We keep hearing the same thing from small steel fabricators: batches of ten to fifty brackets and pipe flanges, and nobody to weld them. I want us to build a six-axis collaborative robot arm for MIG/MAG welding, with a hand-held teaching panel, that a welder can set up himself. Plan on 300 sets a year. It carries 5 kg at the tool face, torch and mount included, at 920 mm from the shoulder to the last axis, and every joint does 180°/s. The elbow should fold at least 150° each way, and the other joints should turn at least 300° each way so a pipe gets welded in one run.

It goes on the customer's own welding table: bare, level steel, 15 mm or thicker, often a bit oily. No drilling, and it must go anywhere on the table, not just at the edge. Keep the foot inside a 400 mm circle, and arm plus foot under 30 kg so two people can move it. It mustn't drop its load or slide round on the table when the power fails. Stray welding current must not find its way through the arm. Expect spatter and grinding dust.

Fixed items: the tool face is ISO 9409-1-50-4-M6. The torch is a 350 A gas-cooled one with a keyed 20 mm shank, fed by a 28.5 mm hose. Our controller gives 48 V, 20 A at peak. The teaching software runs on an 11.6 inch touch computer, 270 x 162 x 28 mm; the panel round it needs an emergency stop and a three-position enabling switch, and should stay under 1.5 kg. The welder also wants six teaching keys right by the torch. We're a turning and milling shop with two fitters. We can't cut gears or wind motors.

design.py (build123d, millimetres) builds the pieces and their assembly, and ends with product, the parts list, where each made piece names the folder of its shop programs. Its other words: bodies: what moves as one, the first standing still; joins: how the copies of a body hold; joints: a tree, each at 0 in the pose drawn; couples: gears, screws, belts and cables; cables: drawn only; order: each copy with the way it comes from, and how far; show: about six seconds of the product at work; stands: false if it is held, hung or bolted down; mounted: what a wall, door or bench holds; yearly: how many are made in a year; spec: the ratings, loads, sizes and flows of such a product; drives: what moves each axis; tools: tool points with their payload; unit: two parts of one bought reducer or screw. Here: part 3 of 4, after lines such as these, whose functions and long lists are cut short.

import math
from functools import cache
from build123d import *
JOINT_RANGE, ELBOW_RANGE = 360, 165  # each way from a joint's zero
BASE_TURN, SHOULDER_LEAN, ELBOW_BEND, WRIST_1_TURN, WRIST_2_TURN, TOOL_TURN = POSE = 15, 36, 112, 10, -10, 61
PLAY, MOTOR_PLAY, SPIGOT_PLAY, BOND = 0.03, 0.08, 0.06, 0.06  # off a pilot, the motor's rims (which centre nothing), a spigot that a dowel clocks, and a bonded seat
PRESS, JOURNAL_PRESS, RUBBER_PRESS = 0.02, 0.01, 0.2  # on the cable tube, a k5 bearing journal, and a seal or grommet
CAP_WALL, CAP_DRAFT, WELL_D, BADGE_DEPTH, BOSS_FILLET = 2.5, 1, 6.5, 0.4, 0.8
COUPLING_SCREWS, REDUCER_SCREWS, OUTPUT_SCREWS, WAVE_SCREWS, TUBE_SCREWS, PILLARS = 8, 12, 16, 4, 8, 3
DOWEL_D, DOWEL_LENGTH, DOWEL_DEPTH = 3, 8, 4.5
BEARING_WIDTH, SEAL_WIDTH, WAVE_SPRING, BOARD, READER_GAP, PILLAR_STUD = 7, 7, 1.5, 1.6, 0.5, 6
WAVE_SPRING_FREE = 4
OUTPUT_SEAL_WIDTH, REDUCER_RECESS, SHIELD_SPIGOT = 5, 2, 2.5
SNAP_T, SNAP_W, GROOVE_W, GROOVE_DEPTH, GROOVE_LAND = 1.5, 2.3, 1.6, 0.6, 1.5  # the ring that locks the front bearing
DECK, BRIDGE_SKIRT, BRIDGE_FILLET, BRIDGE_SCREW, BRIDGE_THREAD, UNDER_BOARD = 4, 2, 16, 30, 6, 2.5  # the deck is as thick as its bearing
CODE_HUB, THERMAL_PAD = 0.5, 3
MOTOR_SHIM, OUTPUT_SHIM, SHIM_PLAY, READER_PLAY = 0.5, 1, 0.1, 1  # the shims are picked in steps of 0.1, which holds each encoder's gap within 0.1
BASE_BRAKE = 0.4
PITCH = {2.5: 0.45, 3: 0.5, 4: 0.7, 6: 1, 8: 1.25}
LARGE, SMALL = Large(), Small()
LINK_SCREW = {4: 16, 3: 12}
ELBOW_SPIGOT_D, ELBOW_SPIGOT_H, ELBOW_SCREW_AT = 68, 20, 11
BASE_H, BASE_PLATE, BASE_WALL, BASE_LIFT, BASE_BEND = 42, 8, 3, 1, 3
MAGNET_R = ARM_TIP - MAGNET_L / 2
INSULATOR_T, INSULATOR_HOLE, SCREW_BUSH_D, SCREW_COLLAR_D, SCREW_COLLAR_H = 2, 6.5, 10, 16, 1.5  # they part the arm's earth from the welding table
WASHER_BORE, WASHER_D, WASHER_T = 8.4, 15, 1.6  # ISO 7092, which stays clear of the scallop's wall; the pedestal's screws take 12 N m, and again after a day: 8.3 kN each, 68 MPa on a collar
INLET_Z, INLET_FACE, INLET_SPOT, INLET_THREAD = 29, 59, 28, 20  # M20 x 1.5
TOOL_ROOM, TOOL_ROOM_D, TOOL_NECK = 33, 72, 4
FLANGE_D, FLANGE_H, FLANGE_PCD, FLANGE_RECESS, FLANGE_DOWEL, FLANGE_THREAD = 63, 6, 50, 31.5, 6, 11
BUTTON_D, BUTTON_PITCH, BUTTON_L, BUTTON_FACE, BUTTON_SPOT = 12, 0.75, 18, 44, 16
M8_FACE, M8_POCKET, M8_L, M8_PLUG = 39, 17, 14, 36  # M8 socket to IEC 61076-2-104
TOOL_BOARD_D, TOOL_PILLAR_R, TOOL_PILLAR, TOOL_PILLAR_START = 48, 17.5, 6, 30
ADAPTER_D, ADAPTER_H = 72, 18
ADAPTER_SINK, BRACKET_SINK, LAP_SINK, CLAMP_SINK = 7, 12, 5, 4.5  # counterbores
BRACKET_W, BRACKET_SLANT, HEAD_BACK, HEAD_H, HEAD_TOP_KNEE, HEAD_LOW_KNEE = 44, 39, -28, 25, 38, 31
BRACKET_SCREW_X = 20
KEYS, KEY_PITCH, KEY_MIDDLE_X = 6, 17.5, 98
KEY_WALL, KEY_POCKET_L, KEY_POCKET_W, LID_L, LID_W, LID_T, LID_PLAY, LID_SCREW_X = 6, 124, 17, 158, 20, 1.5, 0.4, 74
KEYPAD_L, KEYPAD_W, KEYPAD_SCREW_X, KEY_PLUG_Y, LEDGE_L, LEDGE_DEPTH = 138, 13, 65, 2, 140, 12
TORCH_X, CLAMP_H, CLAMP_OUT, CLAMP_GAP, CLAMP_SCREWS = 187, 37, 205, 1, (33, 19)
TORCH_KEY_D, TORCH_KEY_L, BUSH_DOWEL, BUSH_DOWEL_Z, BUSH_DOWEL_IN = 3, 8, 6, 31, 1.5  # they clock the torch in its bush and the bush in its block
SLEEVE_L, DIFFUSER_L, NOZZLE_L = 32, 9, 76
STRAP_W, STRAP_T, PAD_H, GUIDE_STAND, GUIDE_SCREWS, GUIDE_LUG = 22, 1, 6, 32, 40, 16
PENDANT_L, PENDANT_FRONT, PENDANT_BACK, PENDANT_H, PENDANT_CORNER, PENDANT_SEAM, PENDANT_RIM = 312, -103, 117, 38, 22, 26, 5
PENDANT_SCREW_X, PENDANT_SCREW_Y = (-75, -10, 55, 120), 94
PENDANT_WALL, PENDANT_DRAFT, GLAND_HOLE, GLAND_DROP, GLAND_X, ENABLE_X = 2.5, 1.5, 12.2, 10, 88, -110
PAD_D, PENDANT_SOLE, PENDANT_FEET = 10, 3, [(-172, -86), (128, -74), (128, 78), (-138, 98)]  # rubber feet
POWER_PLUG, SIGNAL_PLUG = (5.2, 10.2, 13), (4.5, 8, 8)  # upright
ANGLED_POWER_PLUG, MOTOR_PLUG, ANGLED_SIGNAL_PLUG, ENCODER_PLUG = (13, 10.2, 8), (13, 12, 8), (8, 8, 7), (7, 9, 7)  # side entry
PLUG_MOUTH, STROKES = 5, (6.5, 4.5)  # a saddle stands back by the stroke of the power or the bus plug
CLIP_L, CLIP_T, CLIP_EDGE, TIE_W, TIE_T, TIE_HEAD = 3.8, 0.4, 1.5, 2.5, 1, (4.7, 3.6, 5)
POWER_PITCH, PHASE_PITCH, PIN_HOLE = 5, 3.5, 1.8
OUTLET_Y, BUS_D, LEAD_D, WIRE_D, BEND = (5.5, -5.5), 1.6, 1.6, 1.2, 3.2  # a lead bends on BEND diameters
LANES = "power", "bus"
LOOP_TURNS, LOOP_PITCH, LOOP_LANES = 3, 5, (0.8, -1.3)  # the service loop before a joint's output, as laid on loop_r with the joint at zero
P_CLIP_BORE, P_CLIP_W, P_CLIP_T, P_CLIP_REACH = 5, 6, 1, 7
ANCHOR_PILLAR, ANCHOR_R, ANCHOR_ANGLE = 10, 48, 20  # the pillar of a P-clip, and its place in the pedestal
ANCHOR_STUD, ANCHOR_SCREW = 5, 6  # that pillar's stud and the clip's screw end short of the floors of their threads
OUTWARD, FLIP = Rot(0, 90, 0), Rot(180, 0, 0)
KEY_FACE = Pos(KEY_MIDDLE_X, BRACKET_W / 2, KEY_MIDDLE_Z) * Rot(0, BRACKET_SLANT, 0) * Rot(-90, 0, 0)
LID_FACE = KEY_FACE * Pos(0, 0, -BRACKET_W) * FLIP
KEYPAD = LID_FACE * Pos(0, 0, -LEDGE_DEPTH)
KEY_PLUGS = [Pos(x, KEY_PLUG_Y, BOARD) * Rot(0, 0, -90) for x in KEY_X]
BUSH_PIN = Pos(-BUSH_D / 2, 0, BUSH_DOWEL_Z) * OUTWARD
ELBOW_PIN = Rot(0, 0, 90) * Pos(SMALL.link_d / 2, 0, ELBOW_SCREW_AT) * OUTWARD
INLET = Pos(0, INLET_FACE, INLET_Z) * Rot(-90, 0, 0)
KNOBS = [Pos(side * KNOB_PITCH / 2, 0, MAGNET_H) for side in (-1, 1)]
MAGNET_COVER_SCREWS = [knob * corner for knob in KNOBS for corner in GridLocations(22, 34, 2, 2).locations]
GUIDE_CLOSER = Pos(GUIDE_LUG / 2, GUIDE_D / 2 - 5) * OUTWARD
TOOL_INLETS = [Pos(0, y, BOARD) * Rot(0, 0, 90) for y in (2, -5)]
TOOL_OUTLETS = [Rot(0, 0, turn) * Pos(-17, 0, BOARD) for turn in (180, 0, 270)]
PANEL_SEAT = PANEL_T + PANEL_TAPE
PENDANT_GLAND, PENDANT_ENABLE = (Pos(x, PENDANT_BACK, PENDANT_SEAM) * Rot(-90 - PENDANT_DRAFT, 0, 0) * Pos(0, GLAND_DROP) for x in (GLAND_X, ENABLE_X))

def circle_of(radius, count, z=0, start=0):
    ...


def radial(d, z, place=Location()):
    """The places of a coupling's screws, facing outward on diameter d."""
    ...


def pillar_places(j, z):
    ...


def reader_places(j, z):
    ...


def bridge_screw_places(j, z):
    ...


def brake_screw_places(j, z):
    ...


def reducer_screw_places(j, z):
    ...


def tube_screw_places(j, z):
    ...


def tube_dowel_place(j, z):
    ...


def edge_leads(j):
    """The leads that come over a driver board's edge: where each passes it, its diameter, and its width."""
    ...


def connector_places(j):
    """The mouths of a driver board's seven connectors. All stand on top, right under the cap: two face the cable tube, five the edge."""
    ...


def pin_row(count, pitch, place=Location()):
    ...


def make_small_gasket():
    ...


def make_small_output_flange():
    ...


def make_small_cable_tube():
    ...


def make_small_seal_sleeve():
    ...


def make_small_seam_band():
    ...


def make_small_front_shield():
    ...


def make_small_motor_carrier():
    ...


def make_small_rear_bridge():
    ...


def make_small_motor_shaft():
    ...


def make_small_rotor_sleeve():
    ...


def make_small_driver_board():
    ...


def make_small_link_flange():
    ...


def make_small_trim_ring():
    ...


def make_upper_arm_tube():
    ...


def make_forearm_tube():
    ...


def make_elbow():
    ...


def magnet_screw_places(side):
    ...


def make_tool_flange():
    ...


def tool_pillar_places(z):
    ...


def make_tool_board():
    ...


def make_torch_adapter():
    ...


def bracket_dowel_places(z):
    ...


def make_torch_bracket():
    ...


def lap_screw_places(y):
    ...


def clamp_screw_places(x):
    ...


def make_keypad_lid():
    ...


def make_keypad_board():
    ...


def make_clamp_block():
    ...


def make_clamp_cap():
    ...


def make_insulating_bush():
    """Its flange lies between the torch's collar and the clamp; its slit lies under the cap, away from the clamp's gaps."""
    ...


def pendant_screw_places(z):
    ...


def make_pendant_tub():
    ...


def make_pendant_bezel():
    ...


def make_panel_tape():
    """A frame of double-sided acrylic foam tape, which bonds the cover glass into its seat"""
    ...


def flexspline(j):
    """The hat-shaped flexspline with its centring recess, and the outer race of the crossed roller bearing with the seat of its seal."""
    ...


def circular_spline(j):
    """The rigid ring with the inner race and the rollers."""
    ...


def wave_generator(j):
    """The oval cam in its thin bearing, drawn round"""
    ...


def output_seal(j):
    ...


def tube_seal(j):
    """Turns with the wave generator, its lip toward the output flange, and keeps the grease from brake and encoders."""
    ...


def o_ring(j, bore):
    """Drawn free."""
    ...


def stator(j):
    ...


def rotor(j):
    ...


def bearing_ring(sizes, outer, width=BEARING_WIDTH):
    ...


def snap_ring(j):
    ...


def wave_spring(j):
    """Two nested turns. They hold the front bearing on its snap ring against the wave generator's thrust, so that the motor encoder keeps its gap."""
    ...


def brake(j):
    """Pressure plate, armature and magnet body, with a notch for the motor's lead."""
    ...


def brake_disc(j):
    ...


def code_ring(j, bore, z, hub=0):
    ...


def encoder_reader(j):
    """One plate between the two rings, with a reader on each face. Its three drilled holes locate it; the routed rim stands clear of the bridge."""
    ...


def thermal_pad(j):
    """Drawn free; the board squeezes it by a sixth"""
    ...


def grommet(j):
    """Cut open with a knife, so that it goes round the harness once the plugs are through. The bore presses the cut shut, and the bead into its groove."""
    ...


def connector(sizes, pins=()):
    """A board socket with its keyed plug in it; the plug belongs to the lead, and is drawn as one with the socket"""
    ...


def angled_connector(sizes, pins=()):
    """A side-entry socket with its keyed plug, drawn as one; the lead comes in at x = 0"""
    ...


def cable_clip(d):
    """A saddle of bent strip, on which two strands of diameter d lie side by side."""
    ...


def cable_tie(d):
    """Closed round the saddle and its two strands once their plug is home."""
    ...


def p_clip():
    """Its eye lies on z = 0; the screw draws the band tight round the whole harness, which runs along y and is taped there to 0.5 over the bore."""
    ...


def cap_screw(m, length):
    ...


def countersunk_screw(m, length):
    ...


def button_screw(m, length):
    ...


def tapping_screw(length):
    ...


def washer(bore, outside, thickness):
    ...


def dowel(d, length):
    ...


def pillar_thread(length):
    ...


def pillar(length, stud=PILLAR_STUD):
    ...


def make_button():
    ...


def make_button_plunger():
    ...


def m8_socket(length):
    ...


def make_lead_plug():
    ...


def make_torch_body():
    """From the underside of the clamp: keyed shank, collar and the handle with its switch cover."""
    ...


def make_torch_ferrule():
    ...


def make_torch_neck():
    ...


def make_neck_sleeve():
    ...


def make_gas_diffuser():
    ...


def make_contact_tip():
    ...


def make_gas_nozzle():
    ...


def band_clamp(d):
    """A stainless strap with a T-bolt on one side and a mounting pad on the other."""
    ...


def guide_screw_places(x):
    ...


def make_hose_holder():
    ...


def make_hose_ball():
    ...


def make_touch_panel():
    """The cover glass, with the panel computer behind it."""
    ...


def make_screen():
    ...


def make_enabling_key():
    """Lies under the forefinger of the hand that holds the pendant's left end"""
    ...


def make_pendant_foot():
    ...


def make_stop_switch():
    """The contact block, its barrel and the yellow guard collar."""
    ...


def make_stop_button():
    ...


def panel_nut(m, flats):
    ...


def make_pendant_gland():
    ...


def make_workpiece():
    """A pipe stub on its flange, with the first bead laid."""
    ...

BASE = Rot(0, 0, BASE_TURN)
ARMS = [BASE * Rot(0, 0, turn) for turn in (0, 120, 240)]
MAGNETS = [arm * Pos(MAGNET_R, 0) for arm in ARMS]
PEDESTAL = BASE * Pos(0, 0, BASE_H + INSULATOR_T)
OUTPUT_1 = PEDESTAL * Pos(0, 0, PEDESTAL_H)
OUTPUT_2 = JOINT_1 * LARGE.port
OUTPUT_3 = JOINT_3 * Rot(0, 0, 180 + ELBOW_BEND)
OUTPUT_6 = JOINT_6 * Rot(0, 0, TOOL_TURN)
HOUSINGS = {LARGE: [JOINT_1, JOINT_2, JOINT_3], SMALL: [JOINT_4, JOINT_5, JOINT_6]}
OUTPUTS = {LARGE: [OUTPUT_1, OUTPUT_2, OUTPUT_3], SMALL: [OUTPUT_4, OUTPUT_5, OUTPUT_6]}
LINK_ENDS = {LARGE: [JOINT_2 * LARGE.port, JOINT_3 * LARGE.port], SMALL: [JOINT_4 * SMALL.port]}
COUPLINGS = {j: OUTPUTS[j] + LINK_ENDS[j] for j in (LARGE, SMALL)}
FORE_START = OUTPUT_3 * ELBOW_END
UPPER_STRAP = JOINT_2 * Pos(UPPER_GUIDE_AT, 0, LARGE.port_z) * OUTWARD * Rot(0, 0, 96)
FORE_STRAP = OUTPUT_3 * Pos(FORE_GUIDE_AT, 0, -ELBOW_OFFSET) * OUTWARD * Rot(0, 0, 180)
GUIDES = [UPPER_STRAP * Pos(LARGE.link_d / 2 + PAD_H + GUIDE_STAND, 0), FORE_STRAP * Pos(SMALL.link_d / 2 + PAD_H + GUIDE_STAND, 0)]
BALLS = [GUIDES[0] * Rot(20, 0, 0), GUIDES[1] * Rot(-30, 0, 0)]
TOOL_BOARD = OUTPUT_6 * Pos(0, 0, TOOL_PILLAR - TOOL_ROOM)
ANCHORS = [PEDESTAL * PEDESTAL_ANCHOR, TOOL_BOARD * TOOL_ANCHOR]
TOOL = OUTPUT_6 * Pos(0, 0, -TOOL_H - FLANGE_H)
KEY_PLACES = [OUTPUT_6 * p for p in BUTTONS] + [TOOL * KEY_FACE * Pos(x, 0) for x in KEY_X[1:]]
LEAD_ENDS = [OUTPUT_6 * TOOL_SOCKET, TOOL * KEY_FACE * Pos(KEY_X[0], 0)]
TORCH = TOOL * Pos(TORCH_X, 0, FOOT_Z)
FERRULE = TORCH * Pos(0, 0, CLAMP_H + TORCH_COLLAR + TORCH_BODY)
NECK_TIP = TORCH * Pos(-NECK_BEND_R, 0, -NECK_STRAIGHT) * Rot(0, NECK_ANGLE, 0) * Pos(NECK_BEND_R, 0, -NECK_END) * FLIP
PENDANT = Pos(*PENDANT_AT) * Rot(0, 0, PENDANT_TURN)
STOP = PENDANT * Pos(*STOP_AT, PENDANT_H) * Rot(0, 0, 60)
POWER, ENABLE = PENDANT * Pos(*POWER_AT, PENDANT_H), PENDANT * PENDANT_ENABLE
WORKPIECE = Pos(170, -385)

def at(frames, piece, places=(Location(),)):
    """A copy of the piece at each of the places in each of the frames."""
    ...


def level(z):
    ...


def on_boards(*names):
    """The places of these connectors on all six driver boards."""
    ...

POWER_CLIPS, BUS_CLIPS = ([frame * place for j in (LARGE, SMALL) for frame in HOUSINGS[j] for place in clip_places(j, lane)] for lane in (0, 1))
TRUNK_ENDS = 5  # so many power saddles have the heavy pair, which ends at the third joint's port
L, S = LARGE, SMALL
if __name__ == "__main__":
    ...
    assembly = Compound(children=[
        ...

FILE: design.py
        *at(HOUSINGS[S], make_small_gasket(), [S.seam.location]),  # Small gasket
        *at(HOUSINGS[S], cap_screw(3, S.cap_screw), pillar_places(S, S.well_z + CAP_WALL)),  # Small cap screw
        *at(HOUSINGS[S], make_small_motor_carrier()),  # Small motor carrier
        *at(HOUSINGS[S], make_small_front_shield()),  # Small front shield
        *at(HOUSINGS[S], stator(S)),  # Small stator
        *at(HOUSINGS[S], rotor(S)),  # Small rotor
        *at(HOUSINGS[S], make_small_motor_shaft()),  # Small motor shaft
        *at(HOUSINGS[S], make_small_rotor_sleeve()),  # Small rotor sleeve
        *at(HOUSINGS[S], bearing_ring(S.front_bearing, False), level(S.front_bearing_z)),  # Small front inner ring
        *at(HOUSINGS[S], bearing_ring(S.front_bearing, True), level(S.front_bearing_z)),  # Small front outer ring
        *at(HOUSINGS[S], snap_ring(S)),  # Small snap ring
        *at(HOUSINGS[S], bearing_ring(S.rear_bearing, False), level(S.rear_bearing_z)),  # Small rear inner ring
        *at(HOUSINGS[S], bearing_ring(S.rear_bearing, True), level(S.rear_bearing_z)),  # Small rear outer ring
        *at(HOUSINGS[S], wave_spring(S)),  # Small wave washer
        *at(HOUSINGS[S], flexspline(S)),  # Small flexspline
        *at(OUTPUTS[S], circular_spline(S)),  # Small circular spline
        *at(HOUSINGS[S], wave_generator(S)),  # Small wave generator
        *at(HOUSINGS[S], cap_screw(S.m, S.reducer_screw), [p * FLIP for p in reducer_screw_places(S, S.race_z)]),  # Small reducer screw
        *at(HOUSINGS[S], cap_screw(S.small_m, 10), [p * FLIP for p in circle_of(S.wave_pcd / 2, WAVE_SCREWS, S.wave_web_z)]),  # Small shaft screw
        *at(HOUSINGS[S], output_seal(S)),  # Small lip seal
        *at(HOUSINGS[S], tube_seal(S)),  # Small inner lip seal
        *at(OUTPUTS[S], make_small_output_flange()),  # Small output flange
        *at(OUTPUTS[S], cap_screw(S.m, S.output_screw), [p * FLIP for p in circle_of(S.output_pcd / 2, OUTPUT_SCREWS, S.nose_z)]),  # Small output screw
        *at(OUTPUTS[S], make_small_cable_tube()),  # Small cable tube
        *at(OUTPUTS[S], make_small_seal_sleeve()),  # Small seal sleeve
        *at(OUTPUTS[S], o_ring(S, S.flange_o_ring), level(S.output_z - S.o_ring_sink)),  # Small flange O-ring
        *at(HOUSINGS[S], o_ring(S, S.shield_o_ring), level(S.shield_z + S.o_ring_sink)),  # Small shield O-ring
        *at(OUTPUTS[S], grommet(S), S.tube_ends),  # Small grommet
        *at(HOUSINGS[S], brake(S)),  # Small brake
        *at(HOUSINGS[S], brake_disc(S)),  # Small brake disc
        *at(HOUSINGS[S], cap_screw(S.small_m, S.brake_screw), brake_screw_places(S, S.brake_z + S.brake_h)),  # Small brake screw
        *at(HOUSINGS[S], code_ring(S, S.code_seat, S.motor_ring_z)),  # Small motor encoder ring
        *at(OUTPUTS[S], code_ring(S, S.tube_bearing[0] + JOURNAL_PRESS + PLAY, S.output_ring_z, CODE_HUB)),  # Small output encoder ring
        *at(HOUSINGS[S], washer(S.code_seat + SHIM_PLAY, S.motor_shim_d, MOTOR_SHIM), level(S.motor_ring_z - MOTOR_SHIM)),  # Small motor shim
        *at(OUTPUTS[S], washer(S.tube_bearing[0] + SHIM_PLAY, S.output_shim_d, OUTPUT_SHIM), level(S.output_ring_z - OUTPUT_SHIM)),  # Small output shim
        *at(HOUSINGS[S], encoder_reader(S)),  # Small encoder reader
        *at(HOUSINGS[S], pillar(S.pillars[0]), reader_places(S, S.brake_z)),  # Small reader pillar
        *at(HOUSINGS[S], cap_screw(3, 6), reader_places(S, S.reader_z + BOARD)),  # Small reader screw
        *at(OUTPUTS[S], bearing_ring(S.tube_bearing, False, DECK), level(S.deck_z)),  # Small tube inner ring
        *at(HOUSINGS[S], bearing_ring(S.tube_bearing, True, DECK), level(S.deck_z)),  # Small tube outer ring
        *at(HOUSINGS[S], make_small_rear_bridge()),  # Small rear bridge
        *at(HOUSINGS[S], cap_screw(3, BRIDGE_SCREW), bridge_screw_places(S, S.bridge_screw_z)),  # Small bridge screw
        *at(HOUSINGS[S], thermal_pad(S), [S.pad_place]),  # Small thermal pad
        *at(HOUSINGS[S], pillar(S.pillars[1]), pillar_places(S, S.board_top)),  # Small cap pillar
        *at(HOUSINGS[S], make_small_driver_board(), level(S.board_z)),  # Small driver board
        *at(COUPLINGS[S], dowel(DOWEL_D, DOWEL_LENGTH), [Pos(S.dowel_r, 0, S.spigot_h - DOWEL_DEPTH)]),  # Small coupling dowel
        *at(COUPLINGS[S], countersunk_screw(S.m, S.coupling_screw), radial(S.band_seat, S.coupling_z)),  # Small coupling screw
        *at(COUPLINGS[S], make_small_seam_band(), level(S.ring_h)),  # Small seam band
        *at(LINK_ENDS[S], make_small_link_flange()),  # Small link flange
        *at(LINK_ENDS[S], make_small_trim_ring()),  # Small trim ring
        *at(LINK_ENDS[S], dowel(DOWEL_D, DOWEL_LENGTH), [tube_dowel_place(S, S.link_flange_h + DOWEL_DEPTH) * FLIP]),  # Small tube dowel
        *at(LINK_ENDS[S], cap_screw(S.m, LINK_SCREW[S.m]), [p * FLIP for p in tube_screw_places(S, S.link_flange_h - S.link_web)]),  # Small tube screw
        *at(on_boards("port power", "tube power"), angled_connector(ANGLED_POWER_PLUG, pin_row(2, POWER_PITCH))),  # Angled power connector
        *at(on_boards("port bus", "tube bus", "brake"), angled_connector(ANGLED_SIGNAL_PLUG)),  # Angled signal connector
        *at(on_boards("motor"), angled_connector(MOTOR_PLUG, pin_row(3, PHASE_PITCH))),  # Phase connector
        *at(on_boards("encoder"), angled_connector(ENCODER_PLUG)),  # Reader connector
        *at(POWER_CLIPS[:TRUNK_ENDS], cable_clip(L.power_d)),  # Trunk clip
        *at(POWER_CLIPS[TRUNK_ENDS:], cable_clip(S.power_d)),  # Wrist clip
        *at(BUS_CLIPS, cable_clip(BUS_D)),  # Bus clip
        *at(POWER_CLIPS[:TRUNK_ENDS], cable_tie(L.power_d)),  # Trunk tie
        *at(POWER_CLIPS[TRUNK_ENDS:], cable_tie(S.power_d)),  # Wrist tie
        *at(BUS_CLIPS, cable_tie(BUS_D)),  # Bus tie
        *at(ANCHORS, pillar(ANCHOR_PILLAR, ANCHOR_STUD)),  # Anchor pillar
        *at(ANCHORS, p_clip(), level(ANCHOR_PILLAR)),  # Harness clip
        *at(ANCHORS, cap_screw(3, ANCHOR_SCREW), level(ANCHOR_PILLAR + 2 * P_CLIP_T)),  # Anchor screw
        LINK_ENDS[L][0] * Pos(0, 0, L.link_flange_h) * make_upper_arm_tube(),  # Upper arm tube-1
        OUTPUT_3 * make_elbow(),  # Elbow-1
        FORE_START * make_forearm_tube(),  # Forearm tube-1
        *at([FORE_START], countersunk_screw(4, 10), radial(S.link_d, ELBOW_SCREW_AT)),  # Elbow screw
        FORE_START * ELBOW_PIN * FLIP * dowel(DOWEL_D, DOWEL_LENGTH),  # Elbow dowel-1
        OUTPUT_6 * make_tool_flange(),  # Tool flange-1
        *at([OUTPUT_6], pillar(TOOL_PILLAR), tool_pillar_places(-TOOL_ROOM)),  # Tool pillar
        TOOL_BOARD * make_tool_board(),  # Tool board-1
        *at([TOOL_BOARD], cap_screw(3, 5), tool_pillar_places(BOARD)[:-1]),  # Tool board screw
        TOOL_BOARD * TOOL_INLETS[0] * connector(POWER_PLUG, pin_row(2, POWER_PITCH)),  # Power connector-1
        TOOL_BOARD * TOOL_INLETS[1] * connector(SIGNAL_PLUG),  # Signal connector-1
        *at([TOOL_BOARD], angled_connector(ANGLED_SIGNAL_PLUG), TOOL_OUTLETS),  # Angled signal connector
        *at(KEY_PLACES, make_button()),  # Button
        *at(KEY_PLACES, make_button_plunger()),  # Button plunger
        LEAD_ENDS[0] * m8_socket(M8_L),  # Tool socket-1
        LEAD_ENDS[1] * m8_socket(BUTTON_L),  # Keypad socket-1
        *at(LEAD_ENDS, make_lead_plug()),  # Lead plug
        TOOL * Pos(0, FLANGE_PCD / 2, -6) * dowel(FLANGE_DOWEL, 12),  # Flange dowel-1
        TOOL * make_torch_adapter(),  # Torch adapter-1
        *at([TOOL * FLIP], cap_screw(6, 20), circle_of(FLANGE_PCD / 2, 4, ADAPTER_H - ADAPTER_SINK, 45)),  # Adapter screw
        *at([TOOL], dowel(DOWEL_D, DOWEL_LENGTH), [p * FLIP for p in bracket_dowel_places(DOWEL_DEPTH - ADAPTER_H)]),  # Bracket dowel
        TOOL * make_torch_bracket(),  # Torch bracket-1
        *at([TOOL * FLIP], cap_screw(6, 25), circle_of(BRACKET_SCREW_X, 2, ADAPTER_H + HEAD_H - BRACKET_SINK)),  # Bracket screw
        TOOL * KEYPAD * make_keypad_board(),  # Keypad board-1
        *at([TOOL * KEYPAD], angled_connector(ANGLED_SIGNAL_PLUG), KEY_PLUGS),  # Angled signal connector
        *at([TOOL * KEYPAD], cap_screw(3, 6), circle_of(KEYPAD_SCREW_X, 2, BOARD)),  # Keypad screw
        TOOL * LID_FACE * Pos(0, 0, -LID_T) * make_keypad_lid(),  # Keypad lid-1
        *at([TOOL * LID_FACE], button_screw(3, 6), circle_of(LID_SCREW_X, 2)),  # Lid screw
        TOOL * make_clamp_block(),  # Clamp block-1
        *at([TOOL], cap_screw(4, 25), lap_screw_places(BRACKET_W / 2 - LAP_SINK)),  # Lap screw
        TOOL * make_clamp_cap(),  # Clamp cap-1
        *at([TOOL], cap_screw(4, 25), clamp_screw_places(CLAMP_OUT - CLAMP_SINK)),  # Clamp screw
        TORCH * BUSH_PIN * Pos(0, 0, BUSH_DOWEL_IN - BUSH_DOWEL) * dowel(DOWEL_D, BUSH_DOWEL),  # Bush dowel-1
        TORCH * make_insulating_bush(),  # Insulating bush-1
        TORCH * make_torch_body(),  # Torch body-1
        FERRULE * make_torch_ferrule(),  # Torch ferrule-1
        TORCH * make_torch_neck(),  # Torch neck-1
        NECK_TIP * make_neck_sleeve(),  # Neck sleeve-1
        NECK_TIP * make_gas_diffuser(),  # Gas diffuser-1
        NECK_TIP * make_contact_tip(),  # Contact tip-1
        NECK_TIP * Pos(0, 0, DIFFUSER_L) * make_gas_nozzle(),  # Gas nozzle-1
        UPPER_STRAP * band_clamp(L.link_d),  # Upper band clamp-1
        FORE_STRAP * band_clamp(S.link_d),  # Forearm band clamp-1
        *at(GUIDES, make_hose_holder()),  # Hose holder
        *at(BALLS, make_hose_ball()),  # Hose ball
        *at(GUIDES, cap_screw(4, 12), [GUIDE_CLOSER]),  # Holder closing screw
        *at(GUIDES, cap_screw(4, 10), guide_screw_places(5 - GUIDE_STAND)),  # Holder screw
        PENDANT * make_pendant_tub(),  # Pendant tub-1
        PENDANT * make_pendant_bezel(),  # Pendant bezel-1
        *at([PENDANT], tapping_screw(9.5), [p * FLIP for p in pendant_screw_places(PENDANT_SEAM - PENDANT_WALL)]),  # Pendant screw
        PENDANT * Pos(0, 0, PENDANT_H - PANEL_SEAT) * make_panel_tape(),  # Panel tape-1
        PENDANT * make_touch_panel(),  # Touch panel-1
        PENDANT * Pos(0, 0, PENDANT_H) * make_screen(),  # Screen-1
        STOP * make_stop_switch(),  # Stop switch-1
        STOP * make_stop_button(),  # Stop button-1
        STOP * Pos(0, 0, -PANEL_SEAT - PENDANT_WALL) * panel_nut(16, 20),  # Stop nut-1
        POWER * make_button(),  # Power switch-1
        POWER * make_button_plunger(),  # Power key-1
        ENABLE * make_button(),  # Enabling switch-1
        ENABLE * make_enabling_key(),  # Enabling key-1
        *at([POWER * Pos(0, 0, -PANEL_SEAT), ENABLE], panel_nut(BUTTON_D, 14), [Pos(0, 0, -PENDANT_WALL) * Rot(0, 0, 30)]),  # Switch nut
        *at([PENDANT], make_pendant_foot(), [Pos(x, y, PENDANT_SOLE) for x, y in PENDANT_FEET]),  # Pendant foot
        PENDANT * PENDANT_GLAND * make_pendant_gland(),  # Pendant gland-1
        PENDANT * PENDANT_GLAND * Pos(0, 0, -PENDANT_WALL) * Rot(0, 0, 30) * panel_nut(12, 15),  # Gland nut-1
        WORKPIECE * make_workpiece(),  # Workpiece-1
    ])


# The list of pieces

YELLOW, DARK, CAP_GREY, BLACK, BRIGHT = "#f7cf08 paint", "#2b2c30 paint", "#33363d plastic", "black plastic", "aluminium"
AL_6061, AL_CAST = "aluminium 6061-T6", "aluminium A356"


def point(place):
    return [round(v, 3) for v in place.position]


def way(place, direction=(0, 0, 1)):
    return [round(v, 6) for v in (place * Pos(*direction)).position - place.position]


def made(name, material, finish, **more):
    return {name: {"folder": name.lower().replace(" ", "_"), "material": material, "finish": finish, **more}}


def unit(name, material, finish, grams, **more):
    return {"bought": name, "material": material, "finish": finish, "grams": grams, **more}


def thread(place, d, length, male=False, pitch=None):
    """A thread that runs from place along its -z."""
    return {"male": male, "d": d, "pitch": pitch or PITCH[d], "from": point(place), "to": point(place * Pos(0, 0, -length))}


def standoff(length, stud=PILLAR_STUD):
    threads = [thread(Pos(), 3, stud, True), thread(Pos(0, 0, length), 3, pillar_thread(length))]
    return unit(f"male-female hexagon standoff M3 x {length} + {stud}, 5.5 across flats, zinc-plated steel", "free-cutting steel 11SMnPb30", "zinc steel", round(0.19 * length + 0.1, 1), threads=threads)


def brake_name(j, torque):
    return f"spring-applied brake {torque} N m, 24 V 6 W, hollow, {j.brake_d} x {j.brake_h}"


def shim(bore, outside, thickness):
    return unit(f"shim ring {bore} x {outside} x {thickness}, steel, DIN 988", "steel strip, cold rolled", "bright steel", round(0.0062 * (outside**2 - bore**2) * thickness, 1))


def joint_pieces(j):
    grams = dict(zip(("flexspline", "spline", "generator", "stator", "rotor", "ring", "seal", "brake", "disc", "code", "reader", "spring"),
                     (640, 540, 130, 360, 150, 13, 10, 270, 15, 22, 11, 2.9) if j is LARGE else (290, 220, 60, 114, 49, 10, 6, 115, 7, 9, 6, 1.2)))
    reducer = f"strain wave reducer, hat unit {j.size} with crossed roller bearing, {j.ratio} to 1, {j.at_speed} N m at 2000 rpm, mean limit {j.mean_limit}, peak {j.peak}"
    motor = f"frameless torque motor {j.stator_d} x {j.stack}, bore {j.rotor_bore}, {j.motor_torque} N m, 48 V, 3000 rpm rated, 3700 at most"
    holding = brake_name(j, j.brake_torque)
    encoder = f"dual absolute magnetic encoder {j.code_d}, two rings and reader, 19 bit, multiturn by a battery-free counter, 3.3 V"
    bought = {
        "flexspline": unit(reducer, "alloy steel", "grey steel", grams["flexspline"]),
        "circular spline": unit(reducer, "bearing steel", "bright steel", grams["spline"], threads=[thread(p * FLIP, j.m, 8) for p in circle_of(j.output_pcd / 2, OUTPUT_SCREWS, j.output_z)]),
        "wave generator": unit(reducer, "alloy steel", "bright steel", grams["generator"]),
        "stator": unit(motor, "laminated silicon steel", "copper", grams["stator"]),
        "rotor": unit(motor, "steel ring with neodymium magnets", "nickel", grams["rotor"]),
        "wave washer": unit(f"nested two-turn wave spring washer for a {j.rear_bearing[1]} bearing, {WAVE_SPRING_FREE} free, {j.preload} N at {WAVE_SPRING}", "spring steel", "blackened steel", grams["spring"]),
        "snap ring": unit(f"snap ring without lugs for a {j.front_bearing[1]} bore, {SNAP_T} x {SNAP_W}", "spring steel", "blackened steel", 3, flexible=True),
        "lip seal": unit(f"slim radial lip seal {j.output_d} x {j.seal_d} x {OUTPUT_SEAL_WIDTH}, NBR, the gear maker's own", "rubber NBR", "black rubber", grams["seal"]),
        "inner lip seal": unit(f"radial lip seal {j.track_d} x {j.front_bearing[0]} x {SEAL_WIDTH}, NBR", "rubber NBR", "black rubber", grams["seal"] - 2),
        **{f"{face} O-ring": {"bought": f"ORING {bore}x{j.cord}", "material": "rubber NBR"} for face, bore in (("flange", j.flange_o_ring), ("shield", j.shield_o_ring))},
        "motor shim": shim(j.code_seat, j.motor_shim_d, MOTOR_SHIM),
        "output shim": shim(j.tube_bearing[0], j.output_shim_d, OUTPUT_SHIM),
        "grommet": unit(f"slit snap-in grommet with a bead, for a {j.tube_bore} bore", "rubber EPDM", "black rubber", 0.3),
        "thermal pad": unit(f"self-adhesive thermal gap pad {j.pad[0]} x {j.pad[1]} x {THERMAL_PAD}, 5 W/m K, insulating", "silicone rubber", "grey plastic", round(0.009 * math.prod(j.pad), 1)),
        "brake": unit(holding, "mild steel S235", "zinc steel", grams["brake"]),
        "brake disc": unit(holding, "steel with linings", "blackened steel", grams["disc"]),
        "motor encoder ring": unit(encoder, "stainless steel", "blackened steel", grams["code"]),
        "output encoder ring": unit(encoder, "stainless steel", "blackened steel", grams["code"]),
        "encoder reader": unit(encoder, "FR4", "blue plastic", grams["reader"]),
        **{f"{use} pillar": standoff(length) for use, length in zip(("reader", "cap"), j.pillars)},
        **{f"{end} {ring} ring": unit(f"thin section ball bearing {sizes[0]} x {sizes[1]} x 7, sealed", "bearing steel", "bright steel", grams["ring"])
           for end, sizes in (("front", j.front_bearing), ("rear", j.rear_bearing)) for ring in ("inner", "outer")},
        **{f"tube {ring} ring": unit(f"thin section ball bearing {j.tube_bearing[0]} x {j.tube_bearing[1]} x {DECK}, sealed", "bearing steel", "bright steel", 2) for ring in ("inner", "outer")},
        "reader screw": {"bought": "ISO4762 M3x6"},
        "bridge screw": {"bought": f"ISO4762 M3x{BRIDGE_SCREW}"},
        "tube dowel": {"bought": "ISO2338 3x8"},
        "cap screw": {"bought": f"ISO4762 M3x{j.cap_screw}", "finish": "blackened steel"},
        "reducer screw": {"bought": f"ISO4762 M{j.m}x{j.reducer_screw}"},
        "shaft screw": {"bought": f"ISO4762 M{j.small_m}x10"},
        "output screw": {"bought": f"ISO4762 M{j.m}x{j.output_screw}"},
        "brake screw": {"bought": f"ISO4762 M{j.small_m}x{j.brake_screw}"},
        "tube screw": {"bought": f"ISO4762 M{j.m}x{LINK_SCREW[j.m]}"},
        "coupling screw": {"bought": f"ISO10642 M{j.m}x{j.coupling_screw}"},
        "coupling dowel": {"bought": "ISO2338 3x8"},
    }
    own = [("housing", AL_CAST, YELLOW), ("cap", "PC-ABS", CAP_GREY), ("gasket", "foam", "black rubber"), ("seam band", "rubber EPDM", "black rubber"),
           ("motor carrier", AL_6061, BRIGHT), ("front shield", AL_6061, BRIGHT), ("motor shaft", "alloy steel 42CrMo4", "blackened steel"), ("rotor sleeve", "stainless steel 303", "stainless steel"),
           ("rear bridge", AL_6061, BRIGHT), ("output flange", "aluminium 7075-T6", BRIGHT), ("cable tube", AL_6061, BRIGHT), ("seal sleeve", "bearing steel 100Cr6", "bright steel"),
           ("driver board", "FR4", "green"), ("link flange", AL_6061, DARK), ("trim ring", AL_6061, BRIGHT)]
    pieces = {f"{j.name} {name}": entry for name, entry in bought.items()}
    for name, material, finish in own:
        pieces |= made(f"{j.name} {name}", material, finish)
    if j is LARGE:
        pieces |= {f"Base {name}": bought[name] | {"bought": brake_name(j, BASE_BRAKE)} for name in ("brake", "brake disc")}
    return pieces


MAGNET = "switchable magnet block, two switches with detents, 1800 N"
TORCH_UNIT = "MIG/MAG machine torch 350 A, gas-cooled, 45 degree neck, keyed shank 20"
HOLDER = "ball-joint holder for corrugated conduit NW 23"
PUSH_BUTTON = "sealed push button M12, momentary, with wires, 24 V 2 A"
POWER_UNIT = "push button M12 with a green lit ring, momentary, 24 V 2 A"
ENABLE_UNIT = "three-position enabling switch to IEC 60947-5-8, off-on-off, two channels, M12 bush, 24 V 1 A"
PANEL = "open-frame touch panel computer 11.6 inch, 24 V 12 W"
STOP_UNIT = "emergency stop button 16 mm with guard collar, twist release, 2 NC"
STRANDS = {"Trunk": LARGE.power_d, "Wrist": SMALL.power_d, "Bus": BUS_D}
BUTTON_THREADS = [thread(Pos(), BUTTON_D, 13, True, BUTTON_PITCH)]
M8_THREADS = [thread(Pos(), 8, 8, True, 1), thread(Pos(0, 0, 9), 8, 6.5, True, 1)]
PIECES = {
    **joint_pieces(LARGE), **joint_pieces(SMALL),
    **made("Base plate", "mild steel S235", "#22262b paint"), **made("Base wall", "mild steel S235", "#22262b paint"), **made("Pedestal", AL_6061, DARK),
    **made("Insulating plate", "phenolic laminate", BLACK),
    **made("Upper arm tube", AL_6061, DARK), **made("Forearm tube", AL_6061, DARK), **made("Elbow", AL_CAST, YELLOW),
    **made("Tool flange", AL_6061, "#45484e paint"), **made("Tool board", "FR4", "green"), **made("Keypad board", "FR4", "green"),
    **made("Torch adapter", AL_6061, BRIGHT), **made("Torch bracket", AL_6061, BRIGHT), **made("Keypad lid", "aluminium 5052-H32", BRIGHT),
    **made("Clamp block", AL_6061, BRIGHT), **made("Clamp cap", AL_6061, BRIGHT), **made("Insulating bush", "phenolic laminate", "#c9a31c plastic"),
    **made("Pendant tub", "PC-ABS", "#e4e6e8 plastic"), **made("Pendant bezel", "PC-ABS", "#e4e6e8 plastic"), **made("Panel tape", "foam", "black rubber"),
    "Magnet block": unit(MAGNET, "mild steel S235", "blackened steel", 692,
                         threads=[thread(Pos(-MAGNET_R, 0) * p * Pos(0, 0, -BASE_WALL), 4, 7) for p in magnet_screw_places(1) + magnet_screw_places(-1)]
                         + [thread(p, 4, 8) for p in MAGNET_COVER_SCREWS]),
    "Magnet knob": unit(MAGNET, "neodymium magnet on a steel stem", BLACK, 140),
    "Magnet cover screw": unit(MAGNET, "stainless steel", "stainless steel", 1, threads=[thread(Location(), 4, 8, male=True)]),
    "Magnet screw": {"bought": "ISO7380 M4x8", "finish": "stainless steel"},
    "Base dowel": unit("ceramic locating pin 6 e7 x 14", "zirconia ceramic", "white plastic", 2.4),
    "Screw bush": unit(f"insulating shoulder bush for M8, {SCREW_BUSH_D} hole, collar {SCREW_COLLAR_D}", "epoxy glass laminate", BLACK, 0.9),
    "Pedestal washer": unit(f"small plain washer ISO 7092 for M8, {WASHER_BORE} x {WASHER_D} x {WASHER_T}, 300 HV", "steel", "blackened steel", 1.5),
    "Pedestal screw": {"bought": "ISO4762 M8x25", "finish": "zinc steel"},
    "Base connector": unit("circular panel connector M23, 7 pins and a leading earth pin bonded to its shell, 60 V 28 A, M20 mount", "brass", "nickel", 55, threads=[thread(Pos(), INLET_THREAD, 10, True, 1.5)]),
    "Angled power connector": unit("keyed power plug in its side-entry board socket, 2 pins, 60 V 30 A", "PA6", "yellow plastic", 3),
    "Power connector": unit("keyed power plug with a moulded cable grip in its upright board socket, 2 pins, 60 V 30 A", "PA6", "yellow plastic", 2),
    "Phase connector": unit("keyed power plug in its side-entry board socket, 3 pins, 60 V 30 A", "PA6", "yellow plastic", 3),
    "Angled signal connector": unit("latching plug in its side-entry board socket, 4 pins, pitch 1.5, 2 A", "PA6", "white plastic", 0.6),
    "Signal connector": unit("latching plug with a moulded cable grip in its upright board socket, 4 pins, pitch 1.5, 2 A", "PA6", "white plastic", 0.4),
    "Reader connector": unit("latching plug in its side-entry board socket, 6 pins, pitch 1.25, 1 A", "PA6", "white plastic", 0.5),
    **{f"{name} clip": unit(f"solder-in tie saddle, {2 * d:g} wide", "tinned brass", "nickel", 0.15) for name, d in STRANDS.items()},
    **{f"{name} tie": unit(f"nylon cable tie 2.5 x 100, closed on two {d} strands and trimmed", "PA6", "white plastic", 0.15) for name, d in STRANDS.items()},
    "Anchor pillar": standoff(ANCHOR_PILLAR, ANCHOR_STUD),
    "Harness clip": unit(f"nylon P-clip {P_CLIP_BORE} mm, {P_CLIP_W} wide, M3", "PA6", BLACK, 0.2),
    "Anchor screw": {"bought": f"ISO4762 M3x{ANCHOR_SCREW}"},
    "Elbow dowel": {"bought": "ISO2338 3x8", "finish": "blackened steel"},
    "Elbow screw": {"bought": "ISO10642 M4x10", "finish": "blackened steel"},
    "Tool pillar": standoff(TOOL_PILLAR),
    "Tool board screw": {"bought": "ISO4762 M3x5"},
    "Button": unit(PUSH_BUTTON, "stainless steel", "stainless steel", 7, threads=BUTTON_THREADS),

    "Button plunger": unit(PUSH_BUTTON, "stainless steel", "chrome", 1.5),
    "Tool socket": unit("circular panel socket M8, 4 pins with wires, 30 V 3 A", "brass", "nickel", 5, threads=M8_THREADS),
    "Keypad socket": unit("circular panel socket M8, long body, 4 pins with wires, 30 V 3 A", "brass", "nickel", 5, threads=M8_THREADS),
    "Lead plug": unit("moulded M8 plug of a 4-core lead, 30 V 3 A", "TPU", "#3a3d42 plastic", 6, threads=[thread(Pos(0, 0, 3) * FLIP, 8, 6, False, 1)]),
    "Flange dowel": {"bought": "ISO2338 6x12"},
    "Adapter screw": {"bought": "ISO4762 M6x20"},
    "Bracket dowel": {"bought": "ISO2338 3x8"},
    "Bracket screw": {"bought": "ISO4762 M6x25", "finish": "blackened steel"},
    "Keypad screw": {"bought": "ISO4762 M3x6"},
    "Bush dowel": {"bought": f"ISO2338 3x{BUSH_DOWEL}"},
    "Lid screw": {"bought": "ISO7380 M3x6"},
    "Lap screw": {"bought": "ISO4762 M4x25"},
    "Clamp screw": {"bought": "ISO4762 M4x25", "finish": "stainless steel"},
    "Torch body": unit(TORCH_UNIT, "brass in a PA6 handle", BLACK, 260),
    "Torch ferrule": unit(TORCH_UNIT, "aluminium", BRIGHT, 45),
    "Torch neck": unit(TORCH_UNIT, "copper in a steel jacket", "chrome", 170),
    "Neck sleeve": unit(TORCH_UNIT, "silicone", "black rubber", 3),
    "Gas diffuser": unit(TORCH_UNIT, "brass", "brass", 50),
    "Contact tip": unit(TORCH_UNIT, "copper", "copper", 12),
    "Gas nozzle": unit(TORCH_UNIT, "copper", "nickel", 85),
    **{f"{name} band clamp": unit(f"T-bolt band clamp {j.link_d} with mounting pad", "stainless steel 304", "stainless steel", 130,
                                  threads=[thread(p, 4, PAD_H) for p in guide_screw_places(j.link_d / 2 + PAD_H)]) for name, j in (("Upper", LARGE), ("Forearm", SMALL))},
    "Hose holder": unit(HOLDER, "PA6", BLACK, 68, threads=[thread(GUIDE_CLOSER, 4, 12)]),
    "Holder closing screw": unit(HOLDER, "stainless steel", "stainless steel", 2, threads=[thread(Location(), 4, 12, male=True)]),
    "Hose ball": unit(HOLDER, "PA6", BLACK, 35),
    "Holder screw": {"bought": "ISO4762 M4x10"},
    "Pendant screw": {"bought": "TAPPING 2.9x9.5"},
    "Touch panel": unit(PANEL, "glass", "#14161a plastic", 780),
    "Screen": unit(PANEL, "glass", "#b5d3f2 plastic", 80),
    "Stop switch": unit(STOP_UNIT, "PA6", "#ecd614 plastic", 22, threads=[thread(Pos(), 16, 12, True, 1)]),
    "Stop button": unit(STOP_UNIT, "PA6", "#a81820 plastic", 7),
    "Stop nut": unit("panel nut M16 x 1", "PA6", BLACK, 1, threads=[thread(Pos(), 16, 4, False, 1)]),
    "Power switch": unit(POWER_UNIT, "stainless steel", "#3fbf7f plastic", 7, threads=BUTTON_THREADS),
    "Power key": unit(POWER_UNIT, "stainless steel", "chrome", 1.5),
    "Enabling switch": unit(ENABLE_UNIT, "PA6", BLACK, 4, threads=BUTTON_THREADS),
    "Enabling key": unit(ENABLE_UNIT, "PA6", BLACK, 1.5),
    "Switch nut": unit(f"panel nut M{BUTTON_D} x {BUTTON_PITCH}", "brass", "nickel", 2, threads=[thread(Pos(), BUTTON_D, 4, False, BUTTON_PITCH)]),
    "Pendant foot": {"bought": f"FOOT {PAD_D}x{PENDANT_SOLE}"},
    "Pendant gland": unit("cable gland M12 for a 6 mm cable", "PA6", BLACK, 4, threads=[thread(Pos(), 12, 8, True, 1.5)]),
    "Gland nut": unit("lock nut M12 x 1.5", "PA6", BLACK, 1, threads=[thread(Pos(), 12, 4, False, 1.5)]),
    "Workpiece": unit("steel pipe stub DN 50 on its flange", "mild steel S235", "grey steel", 2000, prop=True),
}

# Bodies, joints and drives

LINKS = ["base", "shoulder", "upper arm", "forearm", "wrist", "hand", "tool"]
TORCH_COPIES = ["Torch body-1", "Torch ferrule-1", "Torch neck-1", "Neck sleeve-1", "Gas diffuser-1", "Contact tip-1", "Gas nozzle-1"]


def copies(name, count, lot=0):
    """The names of one lot of a piece's copies."""
    return [f"{name}-{lot * count + k + 1}" for k in range(count)]


def put(names, place, travel, direction=(0, 0, 1)):
    return {"put": [names] if isinstance(names, str) else names, "from": way(place, direction), "travel": travel}


BACK = (0, 0, -1)


class Module:
    """One of the six joints in its place: its copies, joins, leads and order of assembly."""

    def __init__(self, number):
        self.j = j = LARGE if number <= 3 else SMALL
        self.name, self.number, self.lot = f"J{number}", number, (number - 1) % 3
        self.frame, self.output = HOUSINGS[j][self.lot], OUTPUTS[j][self.lot]
        self.before, self.after = LINKS[number - 1], LINKS[number]
        self.rides = number <= 2  # the first two turn on their own outputs
        self.body, self.output_body = (self.after, self.before) if self.rides else (self.before, self.after)
        self.zero, self.swing = POSE[number - 1], ELBOW_RANGE if number == 3 else JOINT_RANGE
        self.rotor = f"{self.name} rotor"
        self.axis = way(self.frame, (0, 0, 1) if self.rides else BACK)
        self.clips, self.ties = self.on_harness("clip"), self.on_harness("tie")
        counts = {"Angled power connector": 2, "Angled signal connector": 3, "Phase connector": 1, "Reader connector": 1}
        self.soldered = [copy for name, count in counts.items() for copy in copies(name, count, number - 1)] + self.clips

    def on_harness(self, kind):
        power = copies(f"Trunk {kind}", TRUNK_ENDS) + copies(f"Wrist {kind}", len(POWER_CLIPS) - TRUNK_ENDS)
        return power[2 * self.number - 2:2 * self.number] + copies(f"Bus {kind}", 2, self.number - 1)

    def one(self, name):
        if self.j is LARGE and name in ("brake", "brake disc"):
            return f"Large {name}-{self.lot}" if self.lot else f"Base {name}-1"
        return f"{self.j.name} {name}-{self.lot + 1}"

    def some(self, *names):
        return [self.one(name) for name in names]

    def many(self, name, count):
        return copies(f"{self.j.name} {name}", count, self.lot)

    def fixed(self):
        single = self.some("housing", "cap", "gasket", "motor carrier", "front shield", "stator", "front outer ring", "snap ring", "rear outer ring", "wave washer", "flexspline", "lip seal",
                           "shield O-ring", "brake", "encoder reader", "rear bridge", "tube outer ring", "thermal pad", "driver board")
        triple = [copy for name in ("cap screw", "brake screw", "reader pillar", "reader screw", "bridge screw", "cap pillar") for copy in self.many(name, PILLARS)]
        return single + triple + self.many("reducer screw", REDUCER_SCREWS) + self.soldered + self.ties

    def spinning(self):
        single = self.some("motor shaft", "rotor", "rotor sleeve", "front inner ring", "rear inner ring", "wave generator", "inner lip seal", "brake disc", "motor shim", "motor encoder ring")
        return single + self.many("shaft screw", WAVE_SCREWS)

    def driven(self):
        single = self.some("circular spline", "output flange", "flange O-ring", "cable tube", "seal sleeve", "output shim", "output encoder ring", "tube inner ring")
        return single + self.many("output screw", OUTPUT_SCREWS) + self.many("grommet", 2) + coupling(self.j, self.lot)

    def joins(self):
        pairs = [("stator", "motor carrier", "glue"), ("rotor", "motor shaft", "glue"), ("rotor sleeve", "motor shaft", "glue"), ("front inner ring", "motor shaft", "press"),
                 ("rear inner ring", "motor shaft", "press"), ("lip seal", "flexspline", "press"), ("inner lip seal", "wave generator", "press"), ("cable tube", "output flange", "press"),
                 ("motor encoder ring", "motor shaft", "glue"), ("output encoder ring", "cable tube", "glue"), ("tube inner ring", "cable tube", "press"),
                 ("seal sleeve", "cable tube", "press"), ("thermal pad", "rear bridge", "glue"), ("gasket", "housing", "glue")]
        return ([[self.one(a), self.one(b), how] for a, b, how in pairs] + [[copy, self.one("cable tube"), "snap"] for copy in self.many("grommet", 2)]
                + [[copy, self.one("driver board"), "solder"] for copy in self.soldered] + [[tie, clip, "tie"] for tie, clip in zip(self.ties, self.clips)])

    def build(self):
        """The module is built on the bench: motor and reducer from the front, the rest from the rear.
        The motor shim is picked by the depth from the pillars' tops to the shaft's shoulder, the output shim by that from the reader to the tube's."""
        one, some, many, name = self.one, self.some, self.many, self.name
        front, rear = (lambda names: put(names, self.frame, 150, BACK)), (lambda names: put(names, self.frame, 120))
        return [
            {"group": f"{name} shaft", "steps": [{"put": some("motor shaft")}, rear(one("rotor")), rear(one("rotor sleeve")), rear(some("rear inner ring", "rear outer ring"))]},
            {"group": f"{name} shield", "steps": [{"put": some("front shield")}, front(some("front inner ring", "front outer ring")), front(one("snap ring"))]},
            {"group": f"{name} motor", "steps": [{"put": some("motor carrier")}, front(one("stator")), front(one("wave washer")), front(f"@{name} shaft"), front(f"@{name} shield")]},
            {"group": f"{name} tube", "steps": [{"put": some("cable tube")}, front(one("seal sleeve"))]},
            {"group": f"{name} output", "steps": [{"put": some("output flange")}, rear(f"@{name} tube"), rear(one("flange O-ring"))]},
            {"group": f"{name} driver", "steps": [{"put": some("driver board")}, rear(self.soldered)]},
            {"group": name, "steps": [
                {"put": some("housing")}, front(f"@{name} motor"), front(one("shield O-ring")), front(some("flexspline", "circular spline", "wave generator")), front(many("shaft screw", WAVE_SCREWS)),
                front(some("lip seal", "inner lip seal")), front(many("reducer screw", REDUCER_SCREWS)), front(f"@{name} output"), front(many("output screw", OUTPUT_SCREWS)),
                rear(some("brake", "brake disc")), rear(many("brake screw", PILLARS)), rear(many("reader pillar", PILLARS)), rear(one("motor shim")), rear(one("motor encoder ring")),
                rear(one("encoder reader")), rear(many("reader screw", PILLARS)), rear(one("output shim")), rear(one("output encoder ring")),
                rear(some("tube inner ring", "tube outer ring")), rear(one("rear bridge")), rear(many("bridge screw", PILLARS)),
                rear(one("thermal pad")), rear(f"@{name} driver"), rear(many("cap pillar", PILLARS)), front(many("grommet", 2)[0]), rear(many("grommet", 2)[1])]},
        ]

    def close(self):
        """Once the arm is coupled, each plug is laid in before its saddle and pushed home. Then the ties are closed, and the cap goes on."""
        return [{"put": self.ties, "in_place": "tied"}, *[put(names, self.frame, 60) for names in (self.one("gasket"), self.one("cap"), self.many("cap screw", PILLARS))]]

    def through(self, place, direction=(1, 0, 0)):
        return via(self.body, self.frame * place, direction)

    def from_plug(self, name, run, radius):
        """A lead's way out of its plug and, run further on, down through the board. On a way each place has its x along the lead."""
        mouth = connector_places(self.j)[name] * Pos(0, 0, PLUG_MOUTH) * Rot(0, 0, 180)
        straight = [mouth * Pos(run - radius, 0)] if run > radius + 0.1 else []
        return [mouth, *straight, mouth * Pos(run, 0, -radius) * OUTWARD]

    def over_edge(self, name):
        """A lead from its plug down through its notch in the board's edge."""
        edge, d, _ = edge_leads(self.j)[name]
        return self.from_plug(name, -(edge.inverse() * connector_places(self.j)[name]).position.X, BEND * d)

    def leads(self):
        """The motor's lead runs in through the brake's notch and the carrier; those of brake and reader end at their rims."""
        j = self.j
        run, rise = j.edge_r - j.lead_r, j.board_top + PLUG_MOUTH - BEND * j.motor_lead_d - j.brake_z
        slant, inward = Vector(BACK).rotate(Axis.Y, 2 * math.degrees(math.atan2(run, rise))), (-1, 0, 0)
        runs = [("motor", "orange", [(j.lead_r + run / 2, j.brake_z + rise / 2, slant), (j.lead_r, j.brake_z, BACK), (j.lead_r, j.stack_top + j.winding, BACK)]),
                ("brake", "red", [(j.brake_d / 2, j.brake_z + j.brake_h - 3, inward)]), ("encoder", "grey", [(j.pillar_r + 4, j.reader_z + BOARD / 2, inward)])]
        return [{"d": edge_leads(j)[name][1], "finish": f"{colour} plastic",
                 "through": [*map(self.through, self.over_edge(name)), *[self.through(edge_leads(j)[name][0] * Pos(r - j.edge_r, 0, z), heading) for r, z, heading in points]]}
                for name, colour, points in runs]

    def by_tube(self, lane, onward):
        """A lane of the harness from its plug and tie on the board down the cable tube, and onward in the frame of the output."""
        j = self.j
        run = j.board_hole / 2 + CLIP_EDGE + CLIP_L + STROKES[lane]
        return on(self.body, self.frame, self.from_plug(f"tube {LANES[lane]}", run, BEND * j.power_d)) + on(self.output_body, self.output, in_lane(lane, onward))

    def by_port(self, lane, before=()):
        """A lane of the harness from the side port up over the board's edge to its tie and plug."""
        return on(self.body, self.frame * self.j.port, in_lane(lane, before)) + backward(on(self.body, self.frame, self.over_edge(f"port {LANES[lane]}")))


def coupling(j, lot):
    return [f"{j.name} coupling dowel-{lot + 1}", f"{j.name} seam band-{lot + 1}", *copies(f"{j.name} coupling screw", COUPLING_SCREWS, lot)]


def link_end(j, lot):
    return [f"{j.name} link flange-{lot + 1}", f"{j.name} trim ring-{lot + 1}", f"{j.name} tube dowel-{lot + 1}", *copies(f"{j.name} tube screw", TUBE_SCREWS, lot)]


def anchor(lot):
    return [f"{name}-{lot + 1}" for name in ("Anchor pillar", "Harness clip", "Anchor screw")]


MODULES = J1, J2, J3, J4, J5, J6 = [Module(number) for number in range(1, 7)]
TOOL_CONNECTORS = ["Power connector-1", "Signal connector-1", *copies("Angled signal connector", 3, len(MODULES))]
KEYPAD_CONNECTORS = copies("Angled signal connector", 3 * len(MODULES) + len(TOOL_OUTLETS) + len(KEY_PLUGS))[-len(KEY_PLUGS):]
BODIES = {name: [] for name in LINKS}
BODIES["upper arm"] += ["Upper arm tube-1", *link_end(LARGE, 0), *link_end(LARGE, 1), *coupling(LARGE, 3), *coupling(LARGE, 4), "Upper band clamp-1", "Hose holder-1", "Hose ball-1", "Holder closing screw-1", *copies("Holder screw", 2)]
BODIES["forearm"] += ["Elbow-1", "Forearm tube-1", "Elbow dowel-1", *copies("Elbow screw", COUPLING_SCREWS), *link_end(SMALL, 0), *coupling(SMALL, 3), "Forearm band clamp-1", "Hose holder-2", "Hose ball-2", "Holder closing screw-2", *copies("Holder screw", 2, 1)]
BODIES["tool"] += ["Tool flange-1", "Tool board-1", *copies("Tool pillar", PILLARS), *copies("Tool board screw", PILLARS - 1), *anchor(1), *TOOL_CONNECTORS, *copies("Button", KEYS + 2), *copies("Button plunger", KEYS + 2),
                   "Tool socket-1", "Keypad socket-1", *copies("Lead plug", 2), "Flange dowel-1", "Torch adapter-1", *copies("Adapter screw", 4), *copies("Bracket dowel", 2), "Torch bracket-1",
                   *copies("Bracket screw", 2), "Keypad board-1", "Keypad lid-1", *copies("Lid screw", 2), "Clamp block-1", *copies("Lap screw", 3), "Clamp cap-1", *copies("Clamp screw", 4),
                   *KEYPAD_CONNECTORS, *copies("Keypad screw", 2), "Bush dowel-1", "Insulating bush-1", *TORCH_COPIES]
for module in MODULES:
    BODIES[module.body] += module.fixed()
    BODIES[module.output_body] += module.driven()
    BODIES[module.rotor] = module.spinning()
SWITCHES = [(f"magnet {k + 1}", f"Magnet knob-{k + 1}", f"Magnet block-{k // 2 + 1}", MAGNETS[k // 2] * KNOBS[k % 2]) for k in range(6)]
BODIES |= {name: [knob] for name, knob, block, place in SWITCHES}
JOINTS = [
    *[{"name": m.name, "type": "hinge", "on": m.before, "moves": m.after, "at": point(m.frame * Pos(0, 0, m.j.race_z)), "axis": m.axis,
       "range": [m.zero - m.swing, m.zero + m.swing]} for m in MODULES],  # the controller's limits; table, base and hose leave less of them to use
    *[{"name": m.rotor, "type": "hinge", "on": m.body, "moves": m.rotor, "at": point(m.frame * Pos(0, 0, m.j.stack_z)), "axis": way(m.frame, BACK)} for m in MODULES],
    *[{"name": name, "type": "hinge", "on": "base", "moves": name, "at": point(place), "axis": [0, 0, 1], "holds_by": [block, knob]}  # a detent each half turn: off, on
      for name, knob, block, place in SWITCHES],
]

# Order of assembly


def dowel_step(j, lot):
    return put(coupling(j, lot)[0], COUPLINGS[j][lot], 20)


def lock(j, lot):
    """A coupling's radial screws, and the band that is stretched over them."""
    _, band, *screws = coupling(j, lot)
    return [*[put(screw, place, 15) for screw, place in zip(screws, radial(j.band_seat, j.coupling_z, COUPLINGS[j][lot]))],
            {"put": [band], "in_place": "opened"}]  # a closed ring: it waits on the housing while the coupling is made, and is then rolled into its groove


def flange_steps(j, lot):
    flange, trim, pin, *screws = link_end(j, lot)
    return [put(names, LINK_ENDS[j][lot], 60, BACK) for names in (pin, flange, screws, trim)]


def key_step(k):
    return put([f"Button-{k + 1}", f"Button plunger-{k + 1}"], KEY_PLACES[k], 30)


ORDER = [
    {"put": ["Base plate-1"]},
    *[put(f"Base wall-{k + 1}", arm * Rot(0, 0, 60), 60, (1, 0, 0)) for k, arm in enumerate(ARMS)],
    *[put([f"Magnet block-{k + 1}", *copies("Magnet knob", 2, k), *copies("Magnet cover screw", len(MAGNET_COVER_SCREWS), k)], arm, 90, (1, 0, 0)) for k, arm in enumerate(ARMS)],
    *[put(copies("Magnet screw", 3, k), ARMS[k // 2], 15, (0, (1, -1)[k % 2], 0)) for k in range(6)],
    {"group": "pedestal", "steps": [{"put": ["Pedestal-1"]}, put("Base connector-1", PEDESTAL * INLET, 30), *[put(name, ANCHORS[0], 50) for name in anchor(0)]]},
    *[put(names, BASE, 90) for names in (copies("Base dowel", 2), "Insulating plate-1", "@pedestal", copies("Screw bush", 4), copies("Pedestal washer", 4), copies("Pedestal screw", 4))],
    *[step for module in MODULES for step in module.build()],
    dowel_step(LARGE, 0), put("@J1", OUTPUT_1, 40), *lock(LARGE, 0),
    dowel_step(LARGE, 1), put("@J2", OUTPUT_2, 40), *lock(LARGE, 1),
    {"group": "upper link", "steps": [{"put": ["Upper arm tube-1"]}, put("Upper band clamp-1", UPPER_STRAP, 150), *flange_steps(LARGE, 0), *flange_steps(LARGE, 1)]},
    dowel_step(LARGE, 3), put("@upper link", LINK_ENDS[LARGE][0], 40), *lock(LARGE, 3),
    {"group": "J3 pinned", "steps": [{"put": ["@J3"]}, dowel_step(LARGE, 4)]},
    put("@J3 pinned", LINK_ENDS[LARGE][1], 40, BACK), *lock(LARGE, 4),
    {"group": "fore link", "steps": [
        {"put": ["Elbow-1"]}, dowel_step(LARGE, 2), put("Forearm tube-1", FORE_START, 40), put("Elbow dowel-1", FORE_START * ELBOW_PIN, 15),
        *[put(screw, place, 15) for screw, place in zip(copies("Elbow screw", COUPLING_SCREWS), radial(SMALL.link_d, ELBOW_SCREW_AT, FORE_START))],
        put("Forearm band clamp-1", FORE_STRAP, 160), *flange_steps(SMALL, 0)]},
    put("@fore link", OUTPUT_3, 40, BACK), *lock(LARGE, 2),
    *[step for name, lot in (("J4", 3), ("J5", 0), ("J6", 1)) for step in (
        {"group": f"{name} pinned", "steps": [{"put": [f"@{name}"]}, dowel_step(SMALL, lot)]}, put(f"@{name} pinned", COUPLINGS[SMALL][lot], 40, BACK), *lock(SMALL, lot))],
    {"group": "tool circuit", "steps": [{"put": ["Tool board-1"]}, put(TOOL_CONNECTORS, OUTPUT_6, 20)]},
    {"group": "tool end", "steps": [
        {"put": ["Tool flange-1"]}, put(copies("Tool pillar", PILLARS), OUTPUT_6, 60), put("@tool circuit", OUTPUT_6, 60), put(copies("Tool board screw", PILLARS - 1), OUTPUT_6, 60),
        key_step(0), key_step(1), put("Tool socket-1", LEAD_ENDS[0], 30), *[put(name, ANCHORS[1], 50) for name in anchor(1)], dowel_step(SMALL, 2)]},
    put("@tool end", OUTPUT_6, 40, BACK), *lock(SMALL, 2),
    *[step for module in MODULES for step in module.close()],
    *[put(names, TOOL, 40, BACK) for names in ("Flange dowel-1", "Torch adapter-1", copies("Adapter screw", 4), copies("Bracket dowel", 2))],
    {"group": "keypad circuit", "steps": [{"put": ["Keypad board-1"]}, put(KEYPAD_CONNECTORS, TOOL * KEYPAD, 20)]},
    {"group": "bracket", "steps": [
        {"put": ["Torch bracket-1"]}, *[key_step(k + 2) for k in range(KEYS)], put("Keypad socket-1", LEAD_ENDS[1], 30),
        *[put(names, TOOL * LID_FACE, 50) for names in ("@keypad circuit", copies("Keypad screw", 2), "Keypad lid-1", copies("Lid screw", 2), "Clamp block-1")],
        put(copies("Lap screw", 3), TOOL * KEY_FACE, 40), put("Bush dowel-1", TORCH * BUSH_PIN, 30)]},
    put("@bracket", TOOL, 20, BACK), put(copies("Bracket screw", 2), TOOL, 45, BACK),
    {"group": "torch", "steps": [{"put": ["Torch body-1", "Torch ferrule-1"]}, put("Insulating bush-1", TORCH, 50, BACK), put(TORCH_COPIES[2:], TORCH, 30, BACK)]},
    *[put(names, TOOL, 40, (1, 0, 0)) for names in ("@torch", "Clamp cap-1", copies("Clamp screw", 4))],
    *[put(f"Lead plug-{k + 1}", place, 20) for k, place in enumerate(LEAD_ENDS)],
    *[put(names, guide, 90, (1, 0, 0)) for k, guide in enumerate(GUIDES) for names in ([f"Hose holder-{k + 1}", f"Hose ball-{k + 1}", f"Holder closing screw-{k + 1}"], copies("Holder screw", 2, k))],
    {"group": "tub", "steps": [{"put": ["Pendant tub-1"]}, put("Pendant gland-1", PENDANT * PENDANT_GLAND, 20), put("Gland nut-1", PENDANT * PENDANT_GLAND, 20, BACK),
                               put(["Enabling switch-1", "Enabling key-1"], ENABLE, 25), put("Switch nut-2", ENABLE, 25, BACK), put(copies("Pendant foot", 4), PENDANT, 10, BACK)]},
    {"group": "pendant", "steps": [
        {"put": ["Pendant bezel-1"]}, put("Panel tape-1", PENDANT, 40), put(["Touch panel-1", "Screen-1"], PENDANT, 40),
        put(["Stop switch-1", "Stop button-1"], PENDANT, 40), put(["Power switch-1", "Power key-1"], PENDANT, 40),
        *[put(names, PENDANT, 40, BACK) for names in (["Stop nut-1", "Switch nut-1"], "@tub", copies("Pendant screw", 2 * len(PENDANT_SCREW_X)))]]},
    put("@pendant", PENDANT, 20), put("Workpiece-1", WORKPIECE, 150, (0, -1, 0)),  # both are only laid on the table
]

# Cables


def via(body, place, direction=(0, 0, 1)):
    return [body, point(place), way(place, direction)]


def on(body, frame, places):
    return [(body, frame * place) for place in places]


def backward(stations):
    return [(body, place * Rot(0, 0, 180)) for body, place in reversed(stations)]


def in_lane(lane, places):
    return [place * Pos(0, 0, LOOP_LANES[lane]) for place in places]


def curl(place, radius, angle):
    """The middle and the end of a bend to the left."""
    return [place * Pos(0, radius) * Rot(0, 0, turn) * Pos(0, -radius) for turn in (angle / 2, angle)]
